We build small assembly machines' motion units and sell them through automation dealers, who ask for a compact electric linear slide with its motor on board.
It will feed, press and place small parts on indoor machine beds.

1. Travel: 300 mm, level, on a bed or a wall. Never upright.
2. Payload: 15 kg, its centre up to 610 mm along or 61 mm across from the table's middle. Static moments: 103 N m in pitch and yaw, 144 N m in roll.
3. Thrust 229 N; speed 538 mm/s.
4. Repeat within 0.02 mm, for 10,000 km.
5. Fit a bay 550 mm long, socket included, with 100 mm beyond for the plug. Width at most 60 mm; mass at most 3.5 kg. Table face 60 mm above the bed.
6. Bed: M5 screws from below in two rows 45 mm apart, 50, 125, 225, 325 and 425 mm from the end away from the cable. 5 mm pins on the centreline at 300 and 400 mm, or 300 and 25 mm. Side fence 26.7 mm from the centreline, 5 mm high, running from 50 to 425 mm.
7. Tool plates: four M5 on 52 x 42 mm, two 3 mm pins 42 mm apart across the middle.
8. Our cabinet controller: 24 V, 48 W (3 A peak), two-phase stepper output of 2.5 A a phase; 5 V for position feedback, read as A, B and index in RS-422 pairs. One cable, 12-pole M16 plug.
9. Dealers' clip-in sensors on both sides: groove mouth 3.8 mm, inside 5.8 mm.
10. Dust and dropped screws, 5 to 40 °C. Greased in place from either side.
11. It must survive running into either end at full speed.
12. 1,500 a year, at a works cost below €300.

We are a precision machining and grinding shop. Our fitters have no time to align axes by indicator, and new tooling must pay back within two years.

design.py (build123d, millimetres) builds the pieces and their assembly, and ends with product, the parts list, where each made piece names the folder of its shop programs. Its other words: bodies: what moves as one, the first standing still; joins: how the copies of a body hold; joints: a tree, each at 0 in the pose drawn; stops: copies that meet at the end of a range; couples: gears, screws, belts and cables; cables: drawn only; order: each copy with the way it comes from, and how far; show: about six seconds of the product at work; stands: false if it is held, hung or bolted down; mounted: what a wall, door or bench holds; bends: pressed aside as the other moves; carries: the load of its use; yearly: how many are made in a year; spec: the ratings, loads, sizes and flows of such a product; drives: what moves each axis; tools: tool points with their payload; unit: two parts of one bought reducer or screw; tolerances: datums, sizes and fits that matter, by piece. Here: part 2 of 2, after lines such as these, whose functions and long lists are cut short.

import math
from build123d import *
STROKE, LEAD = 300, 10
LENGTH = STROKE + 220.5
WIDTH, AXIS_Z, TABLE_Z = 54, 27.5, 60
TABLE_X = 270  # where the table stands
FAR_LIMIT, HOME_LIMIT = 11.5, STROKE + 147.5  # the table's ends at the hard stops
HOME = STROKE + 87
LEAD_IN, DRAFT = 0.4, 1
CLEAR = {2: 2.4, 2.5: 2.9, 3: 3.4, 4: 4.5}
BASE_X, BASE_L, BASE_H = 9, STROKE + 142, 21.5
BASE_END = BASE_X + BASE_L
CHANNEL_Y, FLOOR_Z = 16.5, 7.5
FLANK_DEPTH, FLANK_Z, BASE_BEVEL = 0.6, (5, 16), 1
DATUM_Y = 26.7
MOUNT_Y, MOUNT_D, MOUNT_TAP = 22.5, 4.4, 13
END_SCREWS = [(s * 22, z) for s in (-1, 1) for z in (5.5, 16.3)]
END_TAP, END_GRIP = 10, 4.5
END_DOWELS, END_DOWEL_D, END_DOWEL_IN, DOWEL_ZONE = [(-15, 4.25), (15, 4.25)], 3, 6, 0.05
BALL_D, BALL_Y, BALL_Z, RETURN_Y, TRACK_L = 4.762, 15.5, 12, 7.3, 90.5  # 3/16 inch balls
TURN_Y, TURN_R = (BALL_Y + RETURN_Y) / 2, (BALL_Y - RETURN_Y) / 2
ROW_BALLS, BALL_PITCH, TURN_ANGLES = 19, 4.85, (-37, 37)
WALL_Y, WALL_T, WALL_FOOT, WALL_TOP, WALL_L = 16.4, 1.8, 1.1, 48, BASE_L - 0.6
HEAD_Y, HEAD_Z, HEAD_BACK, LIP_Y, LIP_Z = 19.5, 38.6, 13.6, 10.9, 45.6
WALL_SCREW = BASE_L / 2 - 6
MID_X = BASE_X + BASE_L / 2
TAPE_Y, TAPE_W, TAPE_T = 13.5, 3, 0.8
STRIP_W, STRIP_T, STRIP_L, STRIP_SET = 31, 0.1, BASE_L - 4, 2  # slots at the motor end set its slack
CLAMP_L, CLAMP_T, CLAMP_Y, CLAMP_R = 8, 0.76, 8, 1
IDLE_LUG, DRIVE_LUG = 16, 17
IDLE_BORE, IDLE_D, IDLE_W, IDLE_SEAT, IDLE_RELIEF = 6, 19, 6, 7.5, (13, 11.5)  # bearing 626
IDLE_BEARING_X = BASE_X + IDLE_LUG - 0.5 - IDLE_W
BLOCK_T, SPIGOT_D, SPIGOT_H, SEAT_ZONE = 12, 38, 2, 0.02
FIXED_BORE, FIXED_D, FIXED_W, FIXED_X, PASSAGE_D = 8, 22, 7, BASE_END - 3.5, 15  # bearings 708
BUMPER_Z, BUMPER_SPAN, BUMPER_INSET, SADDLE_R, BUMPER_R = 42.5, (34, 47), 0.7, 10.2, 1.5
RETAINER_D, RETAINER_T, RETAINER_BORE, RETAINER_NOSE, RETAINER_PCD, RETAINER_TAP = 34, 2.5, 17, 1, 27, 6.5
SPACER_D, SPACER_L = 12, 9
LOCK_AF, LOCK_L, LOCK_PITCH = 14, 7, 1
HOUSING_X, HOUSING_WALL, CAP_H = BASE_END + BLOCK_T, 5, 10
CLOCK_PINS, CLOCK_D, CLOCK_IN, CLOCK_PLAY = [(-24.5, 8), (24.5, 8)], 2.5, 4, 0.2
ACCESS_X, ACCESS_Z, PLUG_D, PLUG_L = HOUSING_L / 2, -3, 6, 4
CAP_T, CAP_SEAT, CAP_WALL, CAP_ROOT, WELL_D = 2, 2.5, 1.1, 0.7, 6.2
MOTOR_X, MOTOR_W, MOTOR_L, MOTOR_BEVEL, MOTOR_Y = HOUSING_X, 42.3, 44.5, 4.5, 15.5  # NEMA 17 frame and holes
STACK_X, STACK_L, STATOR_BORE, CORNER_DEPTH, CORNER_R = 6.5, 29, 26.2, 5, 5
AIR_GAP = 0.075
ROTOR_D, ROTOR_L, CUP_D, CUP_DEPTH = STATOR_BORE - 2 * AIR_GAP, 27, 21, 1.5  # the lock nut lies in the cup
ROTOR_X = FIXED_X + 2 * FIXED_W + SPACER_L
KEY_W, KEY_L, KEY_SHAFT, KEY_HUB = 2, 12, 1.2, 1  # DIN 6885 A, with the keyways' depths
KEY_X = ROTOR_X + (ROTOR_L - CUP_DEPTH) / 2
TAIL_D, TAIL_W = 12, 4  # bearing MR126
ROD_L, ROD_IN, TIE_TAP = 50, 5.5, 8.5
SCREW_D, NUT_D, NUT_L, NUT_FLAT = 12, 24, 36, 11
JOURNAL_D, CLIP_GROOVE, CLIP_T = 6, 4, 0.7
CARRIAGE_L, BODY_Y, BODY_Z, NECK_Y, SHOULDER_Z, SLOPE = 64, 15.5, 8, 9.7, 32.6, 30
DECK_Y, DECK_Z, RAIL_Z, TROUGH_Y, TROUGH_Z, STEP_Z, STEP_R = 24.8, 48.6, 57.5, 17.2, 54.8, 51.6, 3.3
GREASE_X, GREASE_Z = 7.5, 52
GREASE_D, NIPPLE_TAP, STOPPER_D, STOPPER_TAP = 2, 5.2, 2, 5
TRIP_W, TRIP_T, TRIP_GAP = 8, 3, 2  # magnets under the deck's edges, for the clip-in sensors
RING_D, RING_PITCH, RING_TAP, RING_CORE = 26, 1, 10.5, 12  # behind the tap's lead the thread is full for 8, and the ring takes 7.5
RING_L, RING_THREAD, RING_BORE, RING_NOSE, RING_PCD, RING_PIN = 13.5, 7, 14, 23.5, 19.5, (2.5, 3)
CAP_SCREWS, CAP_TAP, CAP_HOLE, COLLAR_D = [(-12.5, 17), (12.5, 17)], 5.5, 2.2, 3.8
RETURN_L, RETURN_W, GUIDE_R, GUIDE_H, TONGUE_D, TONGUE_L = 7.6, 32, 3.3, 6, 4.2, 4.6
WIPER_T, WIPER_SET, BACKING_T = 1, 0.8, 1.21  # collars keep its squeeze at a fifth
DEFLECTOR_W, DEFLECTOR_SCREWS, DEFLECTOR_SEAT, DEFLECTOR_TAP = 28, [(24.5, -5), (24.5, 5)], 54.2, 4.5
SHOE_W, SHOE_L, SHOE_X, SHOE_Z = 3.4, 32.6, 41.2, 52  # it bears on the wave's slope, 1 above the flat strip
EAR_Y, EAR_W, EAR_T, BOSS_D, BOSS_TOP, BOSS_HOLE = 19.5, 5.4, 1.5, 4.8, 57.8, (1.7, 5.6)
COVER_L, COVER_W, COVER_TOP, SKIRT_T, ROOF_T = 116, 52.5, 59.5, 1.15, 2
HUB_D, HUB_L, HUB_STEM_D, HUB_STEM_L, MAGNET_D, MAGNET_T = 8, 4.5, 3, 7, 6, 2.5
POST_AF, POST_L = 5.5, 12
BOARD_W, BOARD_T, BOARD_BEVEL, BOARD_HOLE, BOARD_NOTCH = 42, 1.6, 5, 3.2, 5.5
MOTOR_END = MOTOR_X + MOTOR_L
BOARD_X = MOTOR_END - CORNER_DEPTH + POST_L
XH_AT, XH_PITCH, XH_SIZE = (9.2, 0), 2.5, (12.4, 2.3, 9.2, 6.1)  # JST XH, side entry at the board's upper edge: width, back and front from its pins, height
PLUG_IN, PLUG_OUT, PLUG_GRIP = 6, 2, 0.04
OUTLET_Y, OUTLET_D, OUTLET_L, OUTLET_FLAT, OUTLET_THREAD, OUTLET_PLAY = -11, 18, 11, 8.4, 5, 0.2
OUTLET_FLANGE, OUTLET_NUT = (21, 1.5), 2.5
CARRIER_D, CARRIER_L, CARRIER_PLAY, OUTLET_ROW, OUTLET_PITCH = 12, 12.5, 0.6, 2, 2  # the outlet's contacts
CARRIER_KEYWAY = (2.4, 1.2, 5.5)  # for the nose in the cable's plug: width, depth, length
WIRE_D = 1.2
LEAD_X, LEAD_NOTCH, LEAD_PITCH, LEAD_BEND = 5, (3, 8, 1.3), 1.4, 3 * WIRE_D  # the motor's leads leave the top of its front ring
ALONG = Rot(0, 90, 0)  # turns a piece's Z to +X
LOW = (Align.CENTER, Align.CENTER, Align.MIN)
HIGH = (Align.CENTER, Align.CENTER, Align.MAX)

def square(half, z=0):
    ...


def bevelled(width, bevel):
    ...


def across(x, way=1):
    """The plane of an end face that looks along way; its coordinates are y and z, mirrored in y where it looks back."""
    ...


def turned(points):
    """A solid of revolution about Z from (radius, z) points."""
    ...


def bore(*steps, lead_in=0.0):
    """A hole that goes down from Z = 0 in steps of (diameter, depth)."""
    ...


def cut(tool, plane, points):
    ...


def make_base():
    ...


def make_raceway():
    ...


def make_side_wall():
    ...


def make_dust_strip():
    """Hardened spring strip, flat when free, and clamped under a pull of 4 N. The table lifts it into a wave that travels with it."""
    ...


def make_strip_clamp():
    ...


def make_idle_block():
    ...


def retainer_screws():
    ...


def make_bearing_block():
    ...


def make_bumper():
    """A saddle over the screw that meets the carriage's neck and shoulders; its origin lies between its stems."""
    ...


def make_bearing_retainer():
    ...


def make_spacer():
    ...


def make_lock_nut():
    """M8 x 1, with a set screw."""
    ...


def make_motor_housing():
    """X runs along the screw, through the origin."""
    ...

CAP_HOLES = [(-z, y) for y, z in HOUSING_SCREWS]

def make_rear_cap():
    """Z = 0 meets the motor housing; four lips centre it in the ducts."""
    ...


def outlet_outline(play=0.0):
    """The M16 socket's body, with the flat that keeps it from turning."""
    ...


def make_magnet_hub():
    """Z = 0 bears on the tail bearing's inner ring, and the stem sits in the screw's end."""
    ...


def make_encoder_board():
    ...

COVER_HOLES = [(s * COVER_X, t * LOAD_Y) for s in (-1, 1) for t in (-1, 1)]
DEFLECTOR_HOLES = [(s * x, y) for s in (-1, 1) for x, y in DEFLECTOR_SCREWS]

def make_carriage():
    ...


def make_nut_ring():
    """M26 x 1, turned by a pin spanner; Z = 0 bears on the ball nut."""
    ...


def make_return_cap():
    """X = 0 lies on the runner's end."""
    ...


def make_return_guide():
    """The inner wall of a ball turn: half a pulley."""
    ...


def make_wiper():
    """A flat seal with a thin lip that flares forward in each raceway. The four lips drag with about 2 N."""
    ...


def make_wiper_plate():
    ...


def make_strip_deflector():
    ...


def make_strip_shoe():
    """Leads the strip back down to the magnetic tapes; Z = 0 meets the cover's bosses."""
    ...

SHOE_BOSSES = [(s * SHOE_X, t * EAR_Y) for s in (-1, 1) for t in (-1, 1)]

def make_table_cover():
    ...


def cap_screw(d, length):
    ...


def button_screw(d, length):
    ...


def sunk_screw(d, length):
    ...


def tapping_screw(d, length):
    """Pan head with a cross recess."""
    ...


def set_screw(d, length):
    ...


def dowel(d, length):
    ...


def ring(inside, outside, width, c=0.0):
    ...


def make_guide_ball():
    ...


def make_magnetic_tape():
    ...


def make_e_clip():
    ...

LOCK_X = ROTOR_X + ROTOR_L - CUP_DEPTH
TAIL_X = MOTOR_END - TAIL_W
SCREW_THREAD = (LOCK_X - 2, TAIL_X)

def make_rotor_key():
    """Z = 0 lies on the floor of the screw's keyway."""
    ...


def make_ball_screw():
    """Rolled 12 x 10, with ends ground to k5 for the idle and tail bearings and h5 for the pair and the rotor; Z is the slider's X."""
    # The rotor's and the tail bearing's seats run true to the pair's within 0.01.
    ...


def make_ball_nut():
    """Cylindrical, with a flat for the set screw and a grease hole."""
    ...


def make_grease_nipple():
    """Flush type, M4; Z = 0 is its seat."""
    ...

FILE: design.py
def make_sensor_magnet():
    """Z = 0 is glued to the underside of the table's deck."""
    with BuildPart() as p:
        Box(TRIP_W, TRIP_T, TRIP_W, align=HIGH)
    return p.part


def make_motor_stator():
    """X = 0 is the mounting face. Its front ring is open and fits the spigot; its rear shield has the tail bearing's seat."""
    with BuildPart() as p:
        for x0, x1, bevel in ((0, STACK_X, MOTOR_BEVEL), (STACK_X, STACK_X + STACK_L, MOTOR_BEVEL + 1.5), (STACK_X + STACK_L, MOTOR_L, MOTOR_BEVEL)):
            with BuildSketch(across(x0)):
                Polygon(*bevelled(MOTOR_W, bevel), align=None)
            extrude(amount=x1 - x0)
        cut(bore((SPIGOT_D, SPIGOT_H + 0.5), (STATOR_BORE, MOTOR_L - TAIL_W), lead_in=LEAD_IN), across(0, -1), [(0, 0)])
        cut(bore((TAIL_D, TAIL_W), lead_in=LEAD_IN), across(MOTOR_L - TAIL_W, -1), [(0, 0)])
        with BuildSketch(across(MOTOR_L)), Locations(*square(MOTOR_Y + CORNER_R)):  # the posts' seats
            RectangleRounded(4 * CORNER_R, 4 * CORNER_R, CORNER_R)
        extrude(amount=-CORNER_DEPTH, mode=Mode.SUBTRACT)
        cut(bore((CLEAR[3], MOTOR_L)), across(MOTOR_L), square(MOTOR_Y))
        with Locations((LEAD_X, 0, MOTOR_W / 2)):
            Box(*LEAD_NOTCH, align=HIGH, mode=Mode.SUBTRACT)
    return p.part


def make_motor_rotor():
    """X = 0 bears on the spacer."""
    with BuildPart() as p:
        with Locations(Plane.YZ):
            add(ring(FIXED_BORE, ROTOR_D, ROTOR_L, LEAD_IN))
        cut(bore((CUP_D, CUP_DEPTH)), across(ROTOR_L), [(0, 0)])
        cut(bore((FIXED_BORE, 1), lead_in=LEAD_IN), across(0, -1), [(0, 0)])
        Box(ROTOR_L, KEY_W, FIXED_BORE / 2 + KEY_HUB, align=(Align.MIN, Align.CENTER, Align.MIN), mode=Mode.SUBTRACT)
    return p.part


def make_post():
    """A hexagon spacer, tapped M3 through: the nut of a tie rod, and the board's seat."""
    with BuildPart() as p:
        with BuildSketch():
            RegularPolygon(POST_AF / 2, 6, major_radius=False)
        extrude(amount=POST_L)
        cut(bore((3, POST_L)), Plane.XY.offset(POST_L), [(0, 0)])
    return p.part


def make_tie_rod():
    with BuildPart() as p:
        Cylinder(1.5, ROD_L, align=HIGH)
    return p.part


def header(size):
    """A shrouded side-entry header on Z = 0; its mouth looks along +Y and has a key slot."""
    w, back, front, h = size
    with BuildPart() as p:
        with Locations((0, (front - back) / 2, 0)):
            Box(w, front + back, h, align=LOW)
        with Locations((0, front - PLUG_IN / 2, h / 2)):
            Box(w - 1.6, PLUG_IN, h - 1.6, mode=Mode.SUBTRACT)
            Box(3, PLUG_IN, h / 2, align=LOW, mode=Mode.SUBTRACT)
    return p.part


def plug(size):
    """The crimp housing for that header, where it sits in it; it holds by friction."""
    w, _, front, h = size
    with BuildPart() as p:
        with Locations((0, front + (PLUG_OUT - PLUG_IN) / 2, h / 2)):
            Box(w - 1.6 + PLUG_GRIP, PLUG_IN + PLUG_OUT, h - 1.6)
            Box(2.8, PLUG_IN + PLUG_OUT, h / 2, align=LOW)
    return p.part


OUTLET_PINS = [((k - 2.5) * OUTLET_PITCH, row * OUTLET_ROW) for k in range(6) for row in (-1, 1)]


def make_outlet_header():
    """The outlet's contact carrier; Z = 0 stands on the board."""
    r, (width, depth, length) = CARRIER_D / 2, CARRIER_KEYWAY
    with BuildPart() as p:
        add(turned([(0, 0), (r, 0), (r, CARRIER_L - LEAD_IN), (r - LEAD_IN, CARRIER_L), (0, CARRIER_L)]))
        cut(bore((1, 3)), Plane.XY.offset(CARRIER_L), [(0.85 * x, y) for x, y in OUTLET_PINS])
        with Locations((0, -r, CARRIER_L)):  # on the side of the odd poles
            Box(width, 2 * depth, length, align=HIGH, mode=Mode.SUBTRACT)
    return p.part


def make_outlet():
    """The shell of a two-piece M16 panel socket, which slides over its contact carrier; Z = 0 bears on the inside of the rear cap."""
    (d, t), r = OUTLET_FLANGE, (CARRIER_D + CARRIER_PLAY) / 2
    with BuildPart() as p:
        add(turned([(0, -t), (d / 2, -t), (d / 2, 0), (8, 0), (8, OUTLET_L), (0, OUTLET_L)]))
        extrude(outlet_outline(), OUTLET_THREAD)
        add(turned([(0, -t), (r + LEAD_IN, -t), (r, LEAD_IN - t), (r, OUTLET_THREAD), (6.8, OUTLET_THREAD), (6.8, OUTLET_L), (0, OUTLET_L)]), mode=Mode.SUBTRACT)
    return p.part


def make_outlet_nut():
    with BuildPart() as p:
        with BuildSketch():
            RegularPolygon(10.5, 6, major_radius=False)
            Circle(OUTLET_D / 2, mode=Mode.SUBTRACT)
        extrude(amount=OUTLET_NUT)
    return p.part


# ======== Places
def on_axis(x):
    return Pos(x, 0, AXIS_Z) * ALONG


def ball_places():
    """The balls of the return bores, of the turns at each end, and of the two loaded rows."""
    row = [(k - (ROW_BALLS - 1) / 2) * BALL_PITCH for k in range(ROW_BALLS)]
    angles = [math.radians(a) for a in TURN_ANGLES]
    back = [(x, s * RETURN_Y) for s in (-1, 1) for x in row]
    turns = [(e * (TRACK_L / 2 + TURN_R * math.cos(a)), s * (TURN_Y + TURN_R * math.sin(a))) for e in (-1, 1) for s in (-1, 1) for a in angles]
    loaded = [(x, s * BALL_Y) for s in (-1, 1) for x in row]
    return [Pos(TABLE_X + x, y, BALL_Z) for x, y in back + turns + loaded]


table = Pos(TABLE_X, 0, 0)
ends = [table * Rot(0, 0, 180), table]  # the table's idle end and its motor end
sides = [Pos(MID_X, 0, 0) * Rot(0, 0, 180), Pos(MID_X, 0, 0)]  # the body's near side and its far side
board = Plane((BOARD_X + BOARD_T, 0, AXIS_Z), x_dir=(0, 0, 1), z_dir=(-1, 0, 0)).location
xh = board * Pos(*XH_AT, BOARD_T) * Rot(0, 0, -90)
cap = on_axis(LENGTH - CAP_H)
RETAINER_X = FIXED_X + 2 * FIXED_W + RETAINER_NOSE
WIPER_X = TRACK_L / 2 + RETURN_L
CLAMPS_X = (MID_X - WALL_SCREW, MID_X + WALL_SCREW)

if __name__ == "__main__":
    raceway, side_wall, tape, clamp, bumper = make_raceway(), make_side_wall(), make_magnetic_tape(), make_strip_clamp(), make_bumper()
    ball, return_cap, return_guide, wiper, wiper_plate = make_guide_ball(), make_return_cap(), make_return_guide(), make_wiper(), make_wiper_plate()
    deflector, shoe, nipple, sensor_magnet = make_strip_deflector(), make_strip_shoe(), make_grease_nipple(), make_sensor_magnet()
    fixed_inner, fixed_outer = ring(FIXED_BORE, 12.5, FIXED_W), ring(13, FIXED_D, FIXED_W, 0.3)
    block_screw, block_dowel, clock_pin = cap_screw(4, 12), dowel(END_DOWEL_D, 10), dowel(CLOCK_D, 8)
    wall_screw, clamp_screw, retainer_screw = button_screw(3, 6), button_screw(2.5, 6), sunk_screw(2.5, 8)
    housing_screw, board_screw = cap_screw(3, 55), button_screw(3, 6)
    return_screw, deflector_screw, cover_screw = sunk_screw(2, 14), sunk_screw(2, 6), sunk_screw(2.5, 8)
    shoe_screw, post, tie_rod = tapping_screw(2.2, 6.5), make_post(), make_tie_rod()
    assembly = Compound(children=[
        Pos(BASE_X, 0, 0) * make_base(),  # Base-1
        *[side * raceway for side in sides],  # Raceway
        *[side * side_wall for side in sides],  # Side wall
        *[side * Pos(0, TAPE_Y, WALL_TOP) * tape for side in sides],  # Magnetic tape
        *[side * Pos(s * WALL_SCREW, WALL_Y + WALL_T, AXIS_Z) * Rot(-90, 0, 0) * wall_screw for side in sides for s in (-1, 1)],  # Wall screw
        Pos(MID_X, 0, WALL_TOP) * make_dust_strip(),  # Dust strip-1
        *[Pos(x, 0, WALL_TOP + STRIP_T) * clamp for x in CLAMPS_X],  # Strip clamp
        *[Pos(x, s * CLAMP_Y, WALL_TOP + STRIP_T + CLAMP_T) * clamp_screw for x in CLAMPS_X for s in (-1, 1)],  # Clamp screw
        Pos(BASE_X, 0, 0) * make_idle_block(),  # Idle block-1
        Pos(BASE_END, 0, 0) * make_bearing_block(),  # Bearing block-1
        *[side * Pos(BASE_L / 2 + END_GRIP, y, z) * ALONG * block_screw for side in sides for y, z in END_SCREWS],  # Block screw
        *[side * Pos(BASE_L / 2 - END_DOWEL_IN, y, z) * ALONG * block_dowel for side in sides for y, z in END_DOWELS],  # Block dowel
        Pos(0, 0, BUMPER_Z) * across(BASE_X + IDLE_LUG).location * bumper,  # Bumper-1
        Pos(0, 0, BUMPER_Z) * across(BASE_END - DRIVE_LUG, -1).location * bumper,  # Bumper-2
        on_axis(0) * make_ball_screw(),  # Ball screw-1
        on_axis(IDLE_BEARING_X) * ring(IDLE_BORE, 10.2, IDLE_W),  # Idle bearing inner-1
        on_axis(IDLE_BEARING_X) * ring(10.8, IDLE_D, IDLE_W, 0.3),  # Idle bearing outer-1
        on_axis(IDLE_BEARING_X - CLIP_T) * make_e_clip(),  # E-clip-1
        *[on_axis(FIXED_X + k * FIXED_W) * fixed_inner for k in range(2)],  # Fixed bearing inner
        *[on_axis(FIXED_X + k * FIXED_W) * fixed_outer for k in range(2)],  # Fixed bearing outer
        on_axis(RETAINER_X) * make_bearing_retainer(),  # Bearing retainer-1
        *[on_axis(RETAINER_X + RETAINER_T) * Pos(x, y) * retainer_screw for x, y in retainer_screws()],  # Retainer screw
        on_axis(ROTOR_X - SPACER_L) * make_spacer(),  # Spacer-1
        on_axis(LOCK_X) * Rot(0, 0, 90) * make_lock_nut(),  # Lock nut-1
        Pos(LOCK_X + LOCK_L / 2, 0, AXIS_Z + FIXED_BORE / 2 + 3) * set_screw(3, 3),  # Lock screw-1
        Pos(KEY_X, 0, AXIS_Z + FIXED_BORE / 2 - KEY_SHAFT) * make_rotor_key(),  # Rotor key-1
        Pos(ROTOR_X, 0, AXIS_Z) * make_motor_rotor(),  # Motor rotor-1
        Pos(MOTOR_X, 0, AXIS_Z) * make_motor_stator(),  # Motor stator-1
        on_axis(TAIL_X) * ring(JOURNAL_D, 8, TAIL_W),  # Tail bearing inner-1
        on_axis(TAIL_X) * ring(8.5, TAIL_D, TAIL_W, 0.2),  # Tail bearing outer-1
        *[on_axis(MOTOR_X - ROD_IN + ROD_L) * Pos(x, y) * tie_rod for x, y in square(MOTOR_Y)],  # Tie rod
        *[on_axis(BOARD_X - POST_L) * Pos(x, y) * post for x, y in square(MOTOR_Y)],  # Post
        on_axis(MOTOR_END) * make_magnet_hub(),  # Magnet hub-1
        on_axis(MOTOR_END + HUB_L - MAGNET_T) * turned([(0, 0), (MAGNET_D / 2, 0), (MAGNET_D / 2, MAGNET_T), (0, MAGNET_T)]),  # Encoder magnet-1
        board * make_encoder_board(),  # Encoder board-1
        xh * header(XH_SIZE),  # Motor header-1
        xh * plug(XH_SIZE),  # Motor plug-1
        on_axis(BOARD_X + BOARD_T) * Pos(0, OUTLET_Y) * make_outlet_header(),  # Outlet header-1
        *[on_axis(BOARD_X + BOARD_T) * Pos(x, y) * board_screw for x, y in square(MOTOR_Y)],  # Board screw
        Pos(HOUSING_X, 0, AXIS_Z) * make_motor_housing(),  # Motor housing-1
        *[Pos(HOUSING_X - CLOCK_IN, y, AXIS_Z + z) * ALONG * clock_pin for y, z in CLOCK_PINS],  # Housing dowel
        Pos(HOUSING_X + ACCESS_X, -WIDTH / 2, AXIS_Z + ACCESS_Z) * Rot(90, 0, 0) * set_screw(PLUG_D, PLUG_L),  # Access plug-1
        cap * make_rear_cap(),  # Rear cap-1
        *[cap * Pos(x, y, CAP_SEAT) * housing_screw for x, y in CAP_HOLES],  # Housing screw
        cap * Pos(0, OUTLET_Y, CAP_H - CAP_T) * make_outlet(),  # Outlet-1
        cap * Pos(0, OUTLET_Y, CAP_H) * make_outlet_nut(),  # Outlet nut-1
        table * make_carriage(),  # Carriage-1
        table * Pos(0, 0, AXIS_Z) * make_ball_nut(),  # Ball nut-1
        on_axis(TABLE_X + NUT_L / 2) * make_nut_ring(),  # Nut ring-1
        table * Pos(-GREASE_X, 0, AXIS_Z + NUT_FLAT + 12) * set_screw(4, 12),  # Nut screw-1
        table * Pos(GREASE_X, 0, TROUGH_Z) * set_screw(STOPPER_D, 2),  # Grease plug-1
        *[table * Pos(GREASE_X, s * DECK_Y, GREASE_Z) * Rot(-s * 90, 0, 0) * nipple for s in (-1, 1)],  # Grease nipple
        *[table * Pos(0, s * (HEAD_Y + TRIP_GAP + TRIP_T / 2), DECK_Z) * sensor_magnet for s in (-1, 1)],  # Sensor magnet
        *[place * ball for place in ball_places()],  # Guide ball
        *[end * Pos(TRACK_L / 2, s * TURN_Y, BALL_Z) * return_guide for end in ends for s in (-1, 1)],  # Return guide
        *[end * Pos(TRACK_L / 2, 0, 0) * return_cap for end in ends],  # Return cap
        *[end * across(WIPER_X).location * wiper for end in ends],  # Wiper
        *[end * across(WIPER_X + WIPER_SET).location * wiper_plate for end in ends],  # Wiper plate
        *[end * Pos(WIPER_X + WIPER_SET + BACKING_T, y, z) * ALONG * return_screw for end in ends for y, z in CAP_SCREWS],  # Return screw
        *[end * deflector for end in ends],  # Strip deflector
        *[table * Pos(x, y, DEFLECTOR_SEAT) * deflector_screw for x, y in DEFLECTOR_HOLES],  # Deflector screw
        *[end * Pos(SHOE_X, 0, SHOE_Z) * shoe for end in ends],  # Strip shoe
        *[table * Pos(x, y, SHOE_Z - EAR_T) * Rot(180, 0, 0) * shoe_screw for x, y in SHOE_BOSSES],  # Shoe screw
        table * make_table_cover(),  # Table cover-1
        *[table * Pos(x, y, COVER_TOP) * cover_screw for x, y in COVER_HOLES],  # Cover screw
    ])


# ======== Product
def copies(name, last, first=1):
    return [f"{name}-{k}" for k in range(first, last + 1)]


def put(names, way=None, travel=20):
    step = {"put": [names] if isinstance(names, str) else names}
    return {**step, "from": way, "travel": travel} if way else step


def made(name, material, finish, **more):
    return {name: {"folder": name.lower().replace(" ", "_"), "material": material, "finish": finish, **more}}


def thread(male, d, pitch, start, end):
    return {"male": male, "d": d, "pitch": pitch, "from": list(start), "to": list(end)}


def wire(colour, *points):
    return {"d": WIRE_D, "finish": f"{colour} plastic", "through": [["frame", list(at), list(way)] for at, way in points]}


def motor_lead(colour, k):
    """From the motor's front ring, through the housing's upper duct, to the plug; k counts pitches from the middle."""
    x, y, plug_y = MOTOR_X + LEAD_X, k * LEAD_PITCH, k * XH_PITCH
    foot, mouth, plug_x = AXIS_Z + MOTOR_W / 2 - LEAD_NOTCH[2], AXIS_Z + XH_MOUTH, BOARD_X - XH_SIZE[3] / 2
    return wire(
        colour, ((x, y, foot), UP), ((x + LEAD_BEND, y, foot + LEAD_BEND), DRIVE),
        ((plug_x - LEAD_BEND, plug_y, mouth + LEAD_BEND), DRIVE), ((plug_x, plug_y, mouth), DOWN))


UP, DOWN, NEAR, FAR, IDLE, DRIVE = [0, 0, 1], [0, 0, -1], [0, -1, 0], [0, 1, 0], [-1, 0, 0], [1, 0, 0]
TURN_BALLS = len(TURN_ANGLES)
BALLS = 4 * (ROW_BALLS + TURN_BALLS)
RUNNING, HOLDING, EFFICIENCY = 0.48, 0.59, 0.9  # the motor's N m, and the ball screw's efficiency
THRUST, STALL = (round(2000 * math.pi * torque * EFFICIENCY / LEAD) for torque in (RUNNING, HOLDING))
PAYLOAD, PAYLOAD_N = 15, 150
GRAPHITE, SLATE = "#4c4d56 anodised aluminium", "#63646f plastic"
# The stator's register and the rotor's bore are H6, and each runs true to its side of the air gap within 0.01.
MOTOR = f"built-in hybrid stepper motor 42, stack {STACK_L}, air gap {AIR_GAP}, two-phase 1.8 deg, {HOLDING} N m, 2.5 A, 0.9 ohm, 1.8 mH, for a 24 V driver: stator with rear shield and side leads, hollow rotor with keyway"
TAIL_BEARING = "deep groove ball bearing MR126 ZZ (6 x 12 x 4)"
BALL_SCREW = "ball screw 12 x 10 C7 with cylindrical nut 24 x 36, ends machined"
FIXED_BEARING = "angular contact ball bearing 708 (8 x 22 x 7), class P5, one of a preloaded pair"
SOCKET = "shell of a two-piece M16 panel socket, with front nut"
TRAVEL = [FAR_LIMIT + COVER_L / 2 - TABLE_X, HOME_LIMIT - COVER_L / 2 - TABLE_X]
XH_MOUTH = XH_AT[0] + XH_SIZE[2] + PLUG_OUT
PHASES = ["black", "green", "red", "blue"]

product = {
    "name": "Ball screw slider, 54 mm body, 300 mm stroke, stepper in line",
    "yearly": 1500,
    "pieces": {
        **made("Base", "aluminium 6063-T6", "anodised aluminium"),
        **made("Raceway", "bearing steel 100Cr6", "steel"),
        **made("Side wall", "aluminium 6063-T6", "#38383d anodised aluminium"),
        **made("Dust strip", "stainless steel 420", "stainless steel", flexible=True),
        **made("Strip clamp", "stainless steel 304", "stainless steel"),
        **made("Idle block", "aluminium 6061-T6", GRAPHITE),
        **made("Bearing block", "aluminium 6061-T6", GRAPHITE),
        **made("Bumper", "rubber NBR", "black rubber"),
        **made("Bearing retainer", "steel C45", "nickel"),
        **made("Spacer", "steel C45", "blackened steel"),
        **made("Lock nut", "steel C45", "blackened steel"),
        **made("Motor housing", "aluminium 6063-T6", "#5a5b66 anodised aluminium"),
        **made("Rear cap", "PC-ABS V0", "#4c4d56 plastic"),
        **made("Magnet hub", "aluminium 6061-T6", "aluminium"),
        **made("Encoder board", "FR4", "green"),
        **made("Carriage", "case-hardening steel 16MnCr5", "steel", threads=[thread(False, RING_D, RING_PITCH, (CARRIAGE_L / 2, 0, AXIS_Z), (CARRIAGE_L / 2 - RING_TAP, 0, AXIS_Z))]),

        **made("Nut ring", "free-cutting steel 11SMnPb30", "blackened steel", threads=[thread(True, RING_D, RING_PITCH, (0, 0, RING_L - RING_THREAD), (0, 0, RING_L))]),
        **made("Return cap", "acetal (POM)", "black plastic"),
        **made("Return guide", "acetal (POM)", "black plastic"),
        **made("Wiper", "rubber NBR", "red rubber"),
        **made("Wiper plate", "stainless steel 304", "stainless steel"),
        **made("Strip deflector", "acetal (POM)", "white plastic"),
        **made("Strip shoe", "acetal (POM)", "black plastic"),
        **made("Table cover", "ABS", SLATE),
        "Ball screw": {"bought": BALL_SCREW, "material": "steel", "finish": "steel", "grams": 352, "threads": [thread(True, FIXED_BORE, LOCK_PITCH, (0, 0, SCREW_THREAD[0]), (0, 0, SCREW_THREAD[1]))]},
        "Ball nut": {"bought": BALL_SCREW, "material": "steel", "finish": "steel", "grams": 88},
        "Guide ball": {"bought": f"BALL {BALL_D}"},
        "Idle bearing inner": {"bought": "BEARING 626"},
        "Idle bearing outer": {"bought": "BEARING 626"},
        "Fixed bearing inner": {"bought": FIXED_BEARING, "material": "steel", "finish": "steel", "grams": 3.5},
        "Fixed bearing outer": {"bought": FIXED_BEARING, "material": "steel", "finish": "steel", "grams": 8.5},
        "E-clip": {"bought": "DIN6799 4"},
        "Tail bearing inner": {"bought": TAIL_BEARING, "material": "steel", "finish": "steel", "grams": 0.5},
        "Tail bearing outer": {"bought": TAIL_BEARING, "material": "steel", "finish": "steel", "grams": 1.2},
        "Motor stator": {"bought": MOTOR, "material": "steel", "finish": "black paint", "grams": 260},
        "Motor rotor": {"bought": MOTOR, "material": "steel", "finish": "steel", "grams": 94},
        "Rotor key": {"bought": f"parallel key DIN 6885 A {KEY_W} x {KEY_W} x {KEY_L}", "material": "steel", "finish": "steel", "grams": 0.4},
        "Encoder magnet": {"bought": "MAGNET 6x2.5"},  # grade N35SH, for 150 C, magnetised across its diameter
        "Magnetic tape": {"bought": "flexible ferrite magnet tape 3 x 0.8, self-adhesive", "material": "rubber", "finish": "black rubber", "grams": 4},
        "Sensor magnet": {"bought": f"neodymium block magnet {TRIP_W} x {TRIP_W} x {TRIP_T}, grade N35, magnetised through its thickness", "material": "steel", "finish": "nickel", "grams": 1.4},
        "Grease nipple": {"bought": "flush grease nipple M4", "material": "brass", "finish": "nickel", "grams": 0.6, "threads": [thread(True, 4, 0.7, (0, 0, 0), (0, 0, -4))]},
        "Post": {"bought": "hexagon spacer M3 x 12, tapped through", "material": "brass", "finish": "brass", "grams": 2.1, "threads": [thread(False, 3, 0.5, (0, 0, POST_L), (0, 0, 0))]},
        "Motor header": {"bought": "JST XH header S4B-XH-A, 4 poles, 3 A", "material": "PA6", "finish": "white plastic", "grams": 0.5},
        "Motor plug": {"bought": "JST XH plug XHP-4, 4 poles, 3 A", "material": "PA6", "finish": "white plastic", "grams": 0.4},
        "Outlet header": {"bought": "contact carrier of a two-piece M16 socket, 12 poles, 3 A, dip-solder pins", "material": "PA6", "finish": "black plastic", "grams": 3},
        "Outlet": {"bought": SOCKET, "material": "brass", "finish": "nickel", "grams": 11, "threads": [thread(True, OUTLET_D, 0.75, (0, 0, 0), (0, 0, OUTLET_THREAD))]},
        "Outlet nut": {"bought": "panel nut M18 x 0.75", "material": "brass", "finish": "nickel", "grams": 2.7, "threads": [thread(False, OUTLET_D, 0.75, (0, 0, 0), (0, 0, OUTLET_NUT))]},
        "Block screw": {"bought": "ISO4762 M4x12", "finish": "blackened steel"},
        "Block dowel": {"bought": "ISO2338 3x10"},
        "Housing dowel": {"bought": "ISO2338 2.5x8"},
        "Wall screw": {"bought": "ISO7380 M3x6", "finish": "stainless steel"},
        "Clamp screw": {"bought": "ISO7380 M2.5x6", "finish": "stainless steel"},
        "Retainer screw": {"bought": "ISO10642 M2.5x8"},
        "Housing screw": {"bought": "ISO4762 M3x55"},  # with a dry nylon locking patch
        "Board screw": {"bought": "ISO7380 M3x6", "finish": "stainless steel"},
        "Tie rod": {"bought": f"ROD M3x{ROD_L}"},
        "Return screw": {"bought": "ISO10642 M2x14"},
        "Shoe screw": {"bought": "TAPPING 2.2x6.5"},
        "Deflector screw": {"bought": "ISO10642 M2x6"},
        "Cover screw": {"bought": "ISO10642 M2.5x8", "finish": "stainless steel"},
        "Access plug": {"bought": "ISO4026 M6x4", "finish": "stainless steel"},  # with a locking patch
        "Lock screw": {"bought": "ISO4026 M3x3"},
        "Grease plug": {"bought": "ISO4026 M2x2"},
        "Nut screw": {"bought": "ISO4026 M4x12"},
    },
    # The end blocks can't be adjusted, so their dowels are held to the tracks' datums: the mounting face and the side datum.
    # The jig's bushes hold the two holes of a pair within 0.02 of each other.
    "tolerances": {"Base": {
        "general": "ISO 2768-mK", "datums": [[BASE_L / 2, MOUNT_Y, 0], [BASE_L / 2, -DATUM_Y, FLANK_Z[0] / 2], [BASE_L, 0, FLOOR_Z / 2]],
        "features": [{"at": [x, y, z], "size": "H7", "position": DOWEL_ZONE} for x in (END_DOWEL_IN / 2, BASE_L - END_DOWEL_IN / 2) for y, z in END_DOWELS]},
        # The bearing seat centres the rotor and the spigot the stator, so these two keep the air gap even.
        "Bearing block": {
            "general": "ISO 2768-mK",
            "datums": [[BLOCK_T, 0, AXIS_Z + MOTOR_W / 2], [BLOCK_T + SPIGOT_H / 2, 0, AXIS_Z + SPIGOT_D / 2], [BLOCK_T / 2, *END_DOWELS[0]]],
            "features": [{"at": [BLOCK_T + SPIGOT_H / 2, 0, AXIS_Z + SPIGOT_D / 2], "size": "js7"}, {"at": [BLOCK_T / 2, 0, AXIS_Z], "size": "JS6", "position": SEAT_ZONE}]}},
    "bodies": {
        "frame": ["Base-1"],
        "table": ["Carriage-1", "Ball nut-1", "Nut ring-1", "Nut screw-1", "Grease plug-1", "Table cover-1", *copies("Grease nipple", 2), *copies("Sensor magnet", 2), *copies("Guide ball", BALLS),
                  *copies("Return guide", 4), *copies("Return cap", 2), *copies("Wiper", 2), *copies("Wiper plate", 2), *copies("Return screw", 4),
                  *copies("Strip deflector", 2), *copies("Deflector screw", 4), *copies("Strip shoe", 2), *copies("Shoe screw", 4), *copies("Cover screw", 4)],
        "screw": ["Ball screw-1", "Idle bearing inner-1", "E-clip-1", *copies("Fixed bearing inner", 2), "Spacer-1", "Lock nut-1", "Lock screw-1",
                  "Rotor key-1", "Motor rotor-1", "Tail bearing inner-1", "Magnet hub-1", "Encoder magnet-1"],
    },
    # The nut ring, the tie rods, the set screws and all screws that ride on the table or turn with the ball screw go in with threadlocker,
    # but for those in plastic. Each raceway is pressed between the two flanks of its seat, like a key; its track side is open.
    # The magnet hub's stem is set in retaining compound for 175 C.
    "joins": [
        *[[name, "Base-1", "press"] for name in copies("Raceway", 2) + copies("Block dowel", 4)],
        *[[f"Magnetic tape-{k}", f"Side wall-{k}", "glue"] for k in (1, 2)],
        ["Bumper-1", "Idle block-1", "press"], ["Bumper-2", "Bearing block-1", "press"],
        *[[name, "Bearing block-1", "press"] for name in copies("Housing dowel", 2)],
        ["Idle bearing inner-1", "Ball screw-1", "press"], ["E-clip-1", "Ball screw-1", "snap"],
        ["Tail bearing inner-1", "Ball screw-1", "press"], ["Magnet hub-1", "Ball screw-1", "glue"],
        ["Encoder magnet-1", "Magnet hub-1", "glue"],
        *[[name, "Carriage-1", "glue"] for name in copies("Sensor magnet", 2)],
        ["Motor header-1", "Encoder board-1", "solder"], ["Outlet header-1", "Encoder board-1", "solder"],
        ["Motor plug-1", "Motor header-1", "press"],
    ],
    "joints": [
        {"name": "slide", "type": "slide", "on": "frame", "moves": "table", "at": [TABLE_X, 0, BALL_Z], "axis": DRIVE, "range": TRAVEL},
        {"name": "screw", "type": "hinge", "on": "frame", "moves": "screw", "at": [FIXED_X + FIXED_W, 0, AXIS_Z], "axis": DRIVE},
    ],
    "stops": [{"joint": "slide", "at": at, "between": ["Carriage-1", name]} for at, name in zip(TRAVEL, copies("Bumper", 2))],
    "couples": [{"follows": "screw", "drive": "slide", "ratio": -360 / LEAD, "between": ["Ball screw-1", "Ball nut-1"], "unit": True}],
    "bends": [
        *[["Dust strip-1", name] for name in ["Carriage-1", "Table cover-1", *copies("Strip deflector", 2), *copies("Strip shoe", 2)]],
        *[[wiper, raceway] for wiper in copies("Wiper", 2) for raceway in copies("Raceway", 2)],
    ],
    # The rated 271 N leave 42 N over the work load of 229 N for the drag of guide, nut, wipers and strip, which is about 12 N.
    # A full payload, with the rotor and the screw, weighs as 21 kg: 3 m/s2 takes 63 N and the drag. A stepper's torque falls with speed:
    # on 24 V this one gives 0.13 N m or 75 N at 538 mm/s, so full thrust and full speed don't come together.
    "drives": [{"joint": "slide", "by": ["Motor stator-1", "Motor rotor-1"], "rated": THRUST, "peak": STALL, "speed": 538, "brake": False}],
    "tools": [{"on": "Carriage-1", "at": [TABLE_X, 0, TABLE_Z], "payload_kg": PAYLOAD}],
    "carries": [{"on": ["Carriage-1"], "newtons": PAYLOAD_N}],
    "stands": False,
    "mounted": ["Base-1"],  # bolted and dowelled to a machine, whose guard keeps fingers from between the table and the bearing block
    # The controller stands in a cabinet, and its one cable plugs into the outlet in the rear cap.
    # Motor rail: 24 V, 2 A rated and 3 A peak, to the controller's two H-bridges, which give 2.5 A a phase at most. Outlet poles 9 to 12,
    #   tracks to the motor header, and the motor's four leads. The stop button cuts this rail in the cabinet.
    # Encoder rail: the controller's 5 V, 0.2 A at most. Outlet poles 1 and 2 feed the angle sensor and the line driver on the board.
    #   The motor's 11 W can warm the housing's air to 85 C; both chips are rated for 125 C.
    # Encoder signals: A, B and index as RS-422 pairs on poles 3 to 8, to the controller's receiver; 2,000 counts a turn, 0.005 mm a count.
    # There is no brake and no limit switch: the slider finds home against the bumper at the motor end.
    "cables": [motor_lead(colour, k - 1.5) for k, colour in enumerate(PHASES)],
    "order": [
        put("Base-1"),
        # A pair of rollers, drawn through the channel, presses both raceways home against each other, on their unground tracks.
        {"put": ["Raceway-1"], "path": [[0, 5, 0], [0, 0, 20]]},
        {"put": ["Raceway-2"], "path": [[0, -5, 0], [0, 0, 20]]},
        # The base now goes to the grinder for the raceways' last step, and is washed; the span of its tracks gives the balls' size.
        put(copies("Block dowel", 2), IDLE),
        put(copies("Block dowel", 4, 3), DRIVE),
        {"group": "carriage", "steps": [
            put("Carriage-1"),
            put(["Ball screw-1", "Ball nut-1"], DRIVE, 300),
            put("Nut ring-1", DRIVE, 220),
            put(["Nut screw-1", "Grease plug-1"], UP),
            put("Grease nipple-1", NEAR),
            put("Grease nipple-2", FAR),
            *[put([f"Guide ball-{k}", f"Guide ball-{k + ROW_BALLS}"], DRIVE, TRACK_L + 5) for k in range(1, ROW_BALLS + 1)],
            *[step for k, way in enumerate((IDLE, DRIVE)) for step in (
                put(copies("Return guide", 2 * k + 2, 2 * k + 1), way),
                *[put([f"Guide ball-{2 * ROW_BALLS + (2 * k + side) * TURN_BALLS + n}" for side in (0, 1)], way) for n in range(1, TURN_BALLS + 1)],
                put(f"Return cap-{k + 1}", way),
                put(f"Wiper-{k + 1}", way),
                put(f"Wiper plate-{k + 1}", way),
                put(copies("Return screw", 2 * k + 2, 2 * k + 1), way))],
            # The loaded rows are bedded in grease. A dummy rail, the assembly fixture, closes over them and butts against the base's end.
            *[put(copies("Guide ball", last, last - ROW_BALLS + 1)[k::2], way) for last, way in ((BALLS - ROW_BALLS, NEAR), (BALLS, FAR)) for k in (0, 1)],
            put(copies("Strip deflector", 2), UP),
            put(copies("Deflector screw", 4), UP)]},
        put("@carriage", DRIVE, 260),
        {"group": "bearing block", "steps": [put("Bearing block-1"), put("Bumper-2", IDLE), put(copies("Housing dowel", 2), DRIVE)]},
        put("@bearing block", DRIVE, 80),
        put(copies("Block screw", 8, 5), DRIVE),
        put(["Fixed bearing inner-1", "Fixed bearing outer-1"], DRIVE, 65),
        put(["Fixed bearing inner-2", "Fixed bearing outer-2"], DRIVE, 65),
        put("Bearing retainer-1", DRIVE, 50),
        put(copies("Retainer screw", 4), DRIVE),
        put("Spacer-1", DRIVE, 50),
        put("Rotor key-1", UP),
        put("Motor rotor-1", DRIVE, 40),
        put("Lock nut-1", DRIVE),
        put("Lock screw-1", UP),
        put(["Tail bearing inner-1", "Tail bearing outer-1"], DRIVE),  # the screw's idle end is still bare, and is backed for the press
        put(["Idle bearing inner-1", "Idle bearing outer-1"], IDLE),
        put("E-clip-1", UP),
        {"group": "idle block", "steps": [put("Idle block-1"), put("Bumper-1", DRIVE)]},
        put("@idle block", IDLE, 40),
        put(copies("Block screw", 4), IDLE),
        *[step for k, way in ((1, NEAR), (2, FAR)) for step in (
            {"group": f"wall {k}", "steps": [put(f"Side wall-{k}"), put(f"Magnetic tape-{k}", UP)]},
            put(f"@wall {k}", way),
            put(copies("Wall screw", 2 * k, 2 * k - 1), way))],
        put("Sensor magnet-1", NEAR),  # after the walls, whose way in they would bar
        put("Sensor magnet-2", FAR),
        {"group": "hub", "steps": [put("Magnet hub-1"), put("Encoder magnet-1", DRIVE)]},
        put("@hub", DRIVE),
        put(copies("Tie rod", 4), DRIVE, 60),
        put("Motor stator-1", DRIVE, 55),  # the tie rods guide it over the rotor
        put(copies("Post", 4), DRIVE),
        {"group": "board", "steps": [put("Encoder board-1"), put("Motor header-1", IDLE), put("Outlet header-1", DRIVE)]},
        put("@board", DRIVE),
        put(copies("Board screw", 4), DRIVE),
        put("Motor plug-1", UP, 10),
        put("Motor housing-1", DRIVE, 70),
        put("Access plug-1", NEAR),
        {"group": "rear cap", "steps": [put("Rear cap-1"), put("Outlet-1", IDLE, 25), put("Outlet nut-1", DRIVE)]},
        put("@rear cap", DRIVE, 25),
        put(copies("Housing screw", 3), DRIVE, 70),
        put("Dust strip-1", UP),
        put(copies("Strip clamp", 2), UP),
        put(copies("Clamp screw", 4), UP),
        {"group": "cover", "steps": [put("Table cover-1"), put(copies("Strip shoe", 2), DOWN), put(copies("Shoe screw", 4), DOWN)]},
        put("@cover", UP),
        put(copies("Cover screw", 4), UP),
    ],
    "show": [
        {"move": {"slide": HOME - TABLE_X}, "seconds": 1},
        {"move": {"slide": HOME - STROKE - TABLE_X}, "seconds": 1.8},
        {"move": {"slide": HOME - STROKE + 100 - TABLE_X}, "seconds": 0.8},
        {"move": {"slide": HOME - TABLE_X}, "seconds": 1.4},
        {"move": {"slide": 0}, "seconds": 1},
    ],
    "spec": {
        "size": [LENGTH - CAP_T + OUTLET_L, WIDTH, TABLE_Z], "grams": 3050, "volts": 24, "watts": 48,
        "work": [{"drive": "slide", "by": "motor", "out": "slide", "travel": STROKE, "newtons": 229, "rated": THRUST}],
        # The payload at its rated offsets along and across the axis, and the stalled motor.
        "loads": [
            *[{"on": "Carriage-1", "newtons": PAYLOAD_N, "way": DOWN, "at": [TABLE_X + x, y, TABLE_Z]} for x, y in ((610, 0), (0, 61))],
            {"joint": "slide", "newtons": STALL},
        ],
    },
}
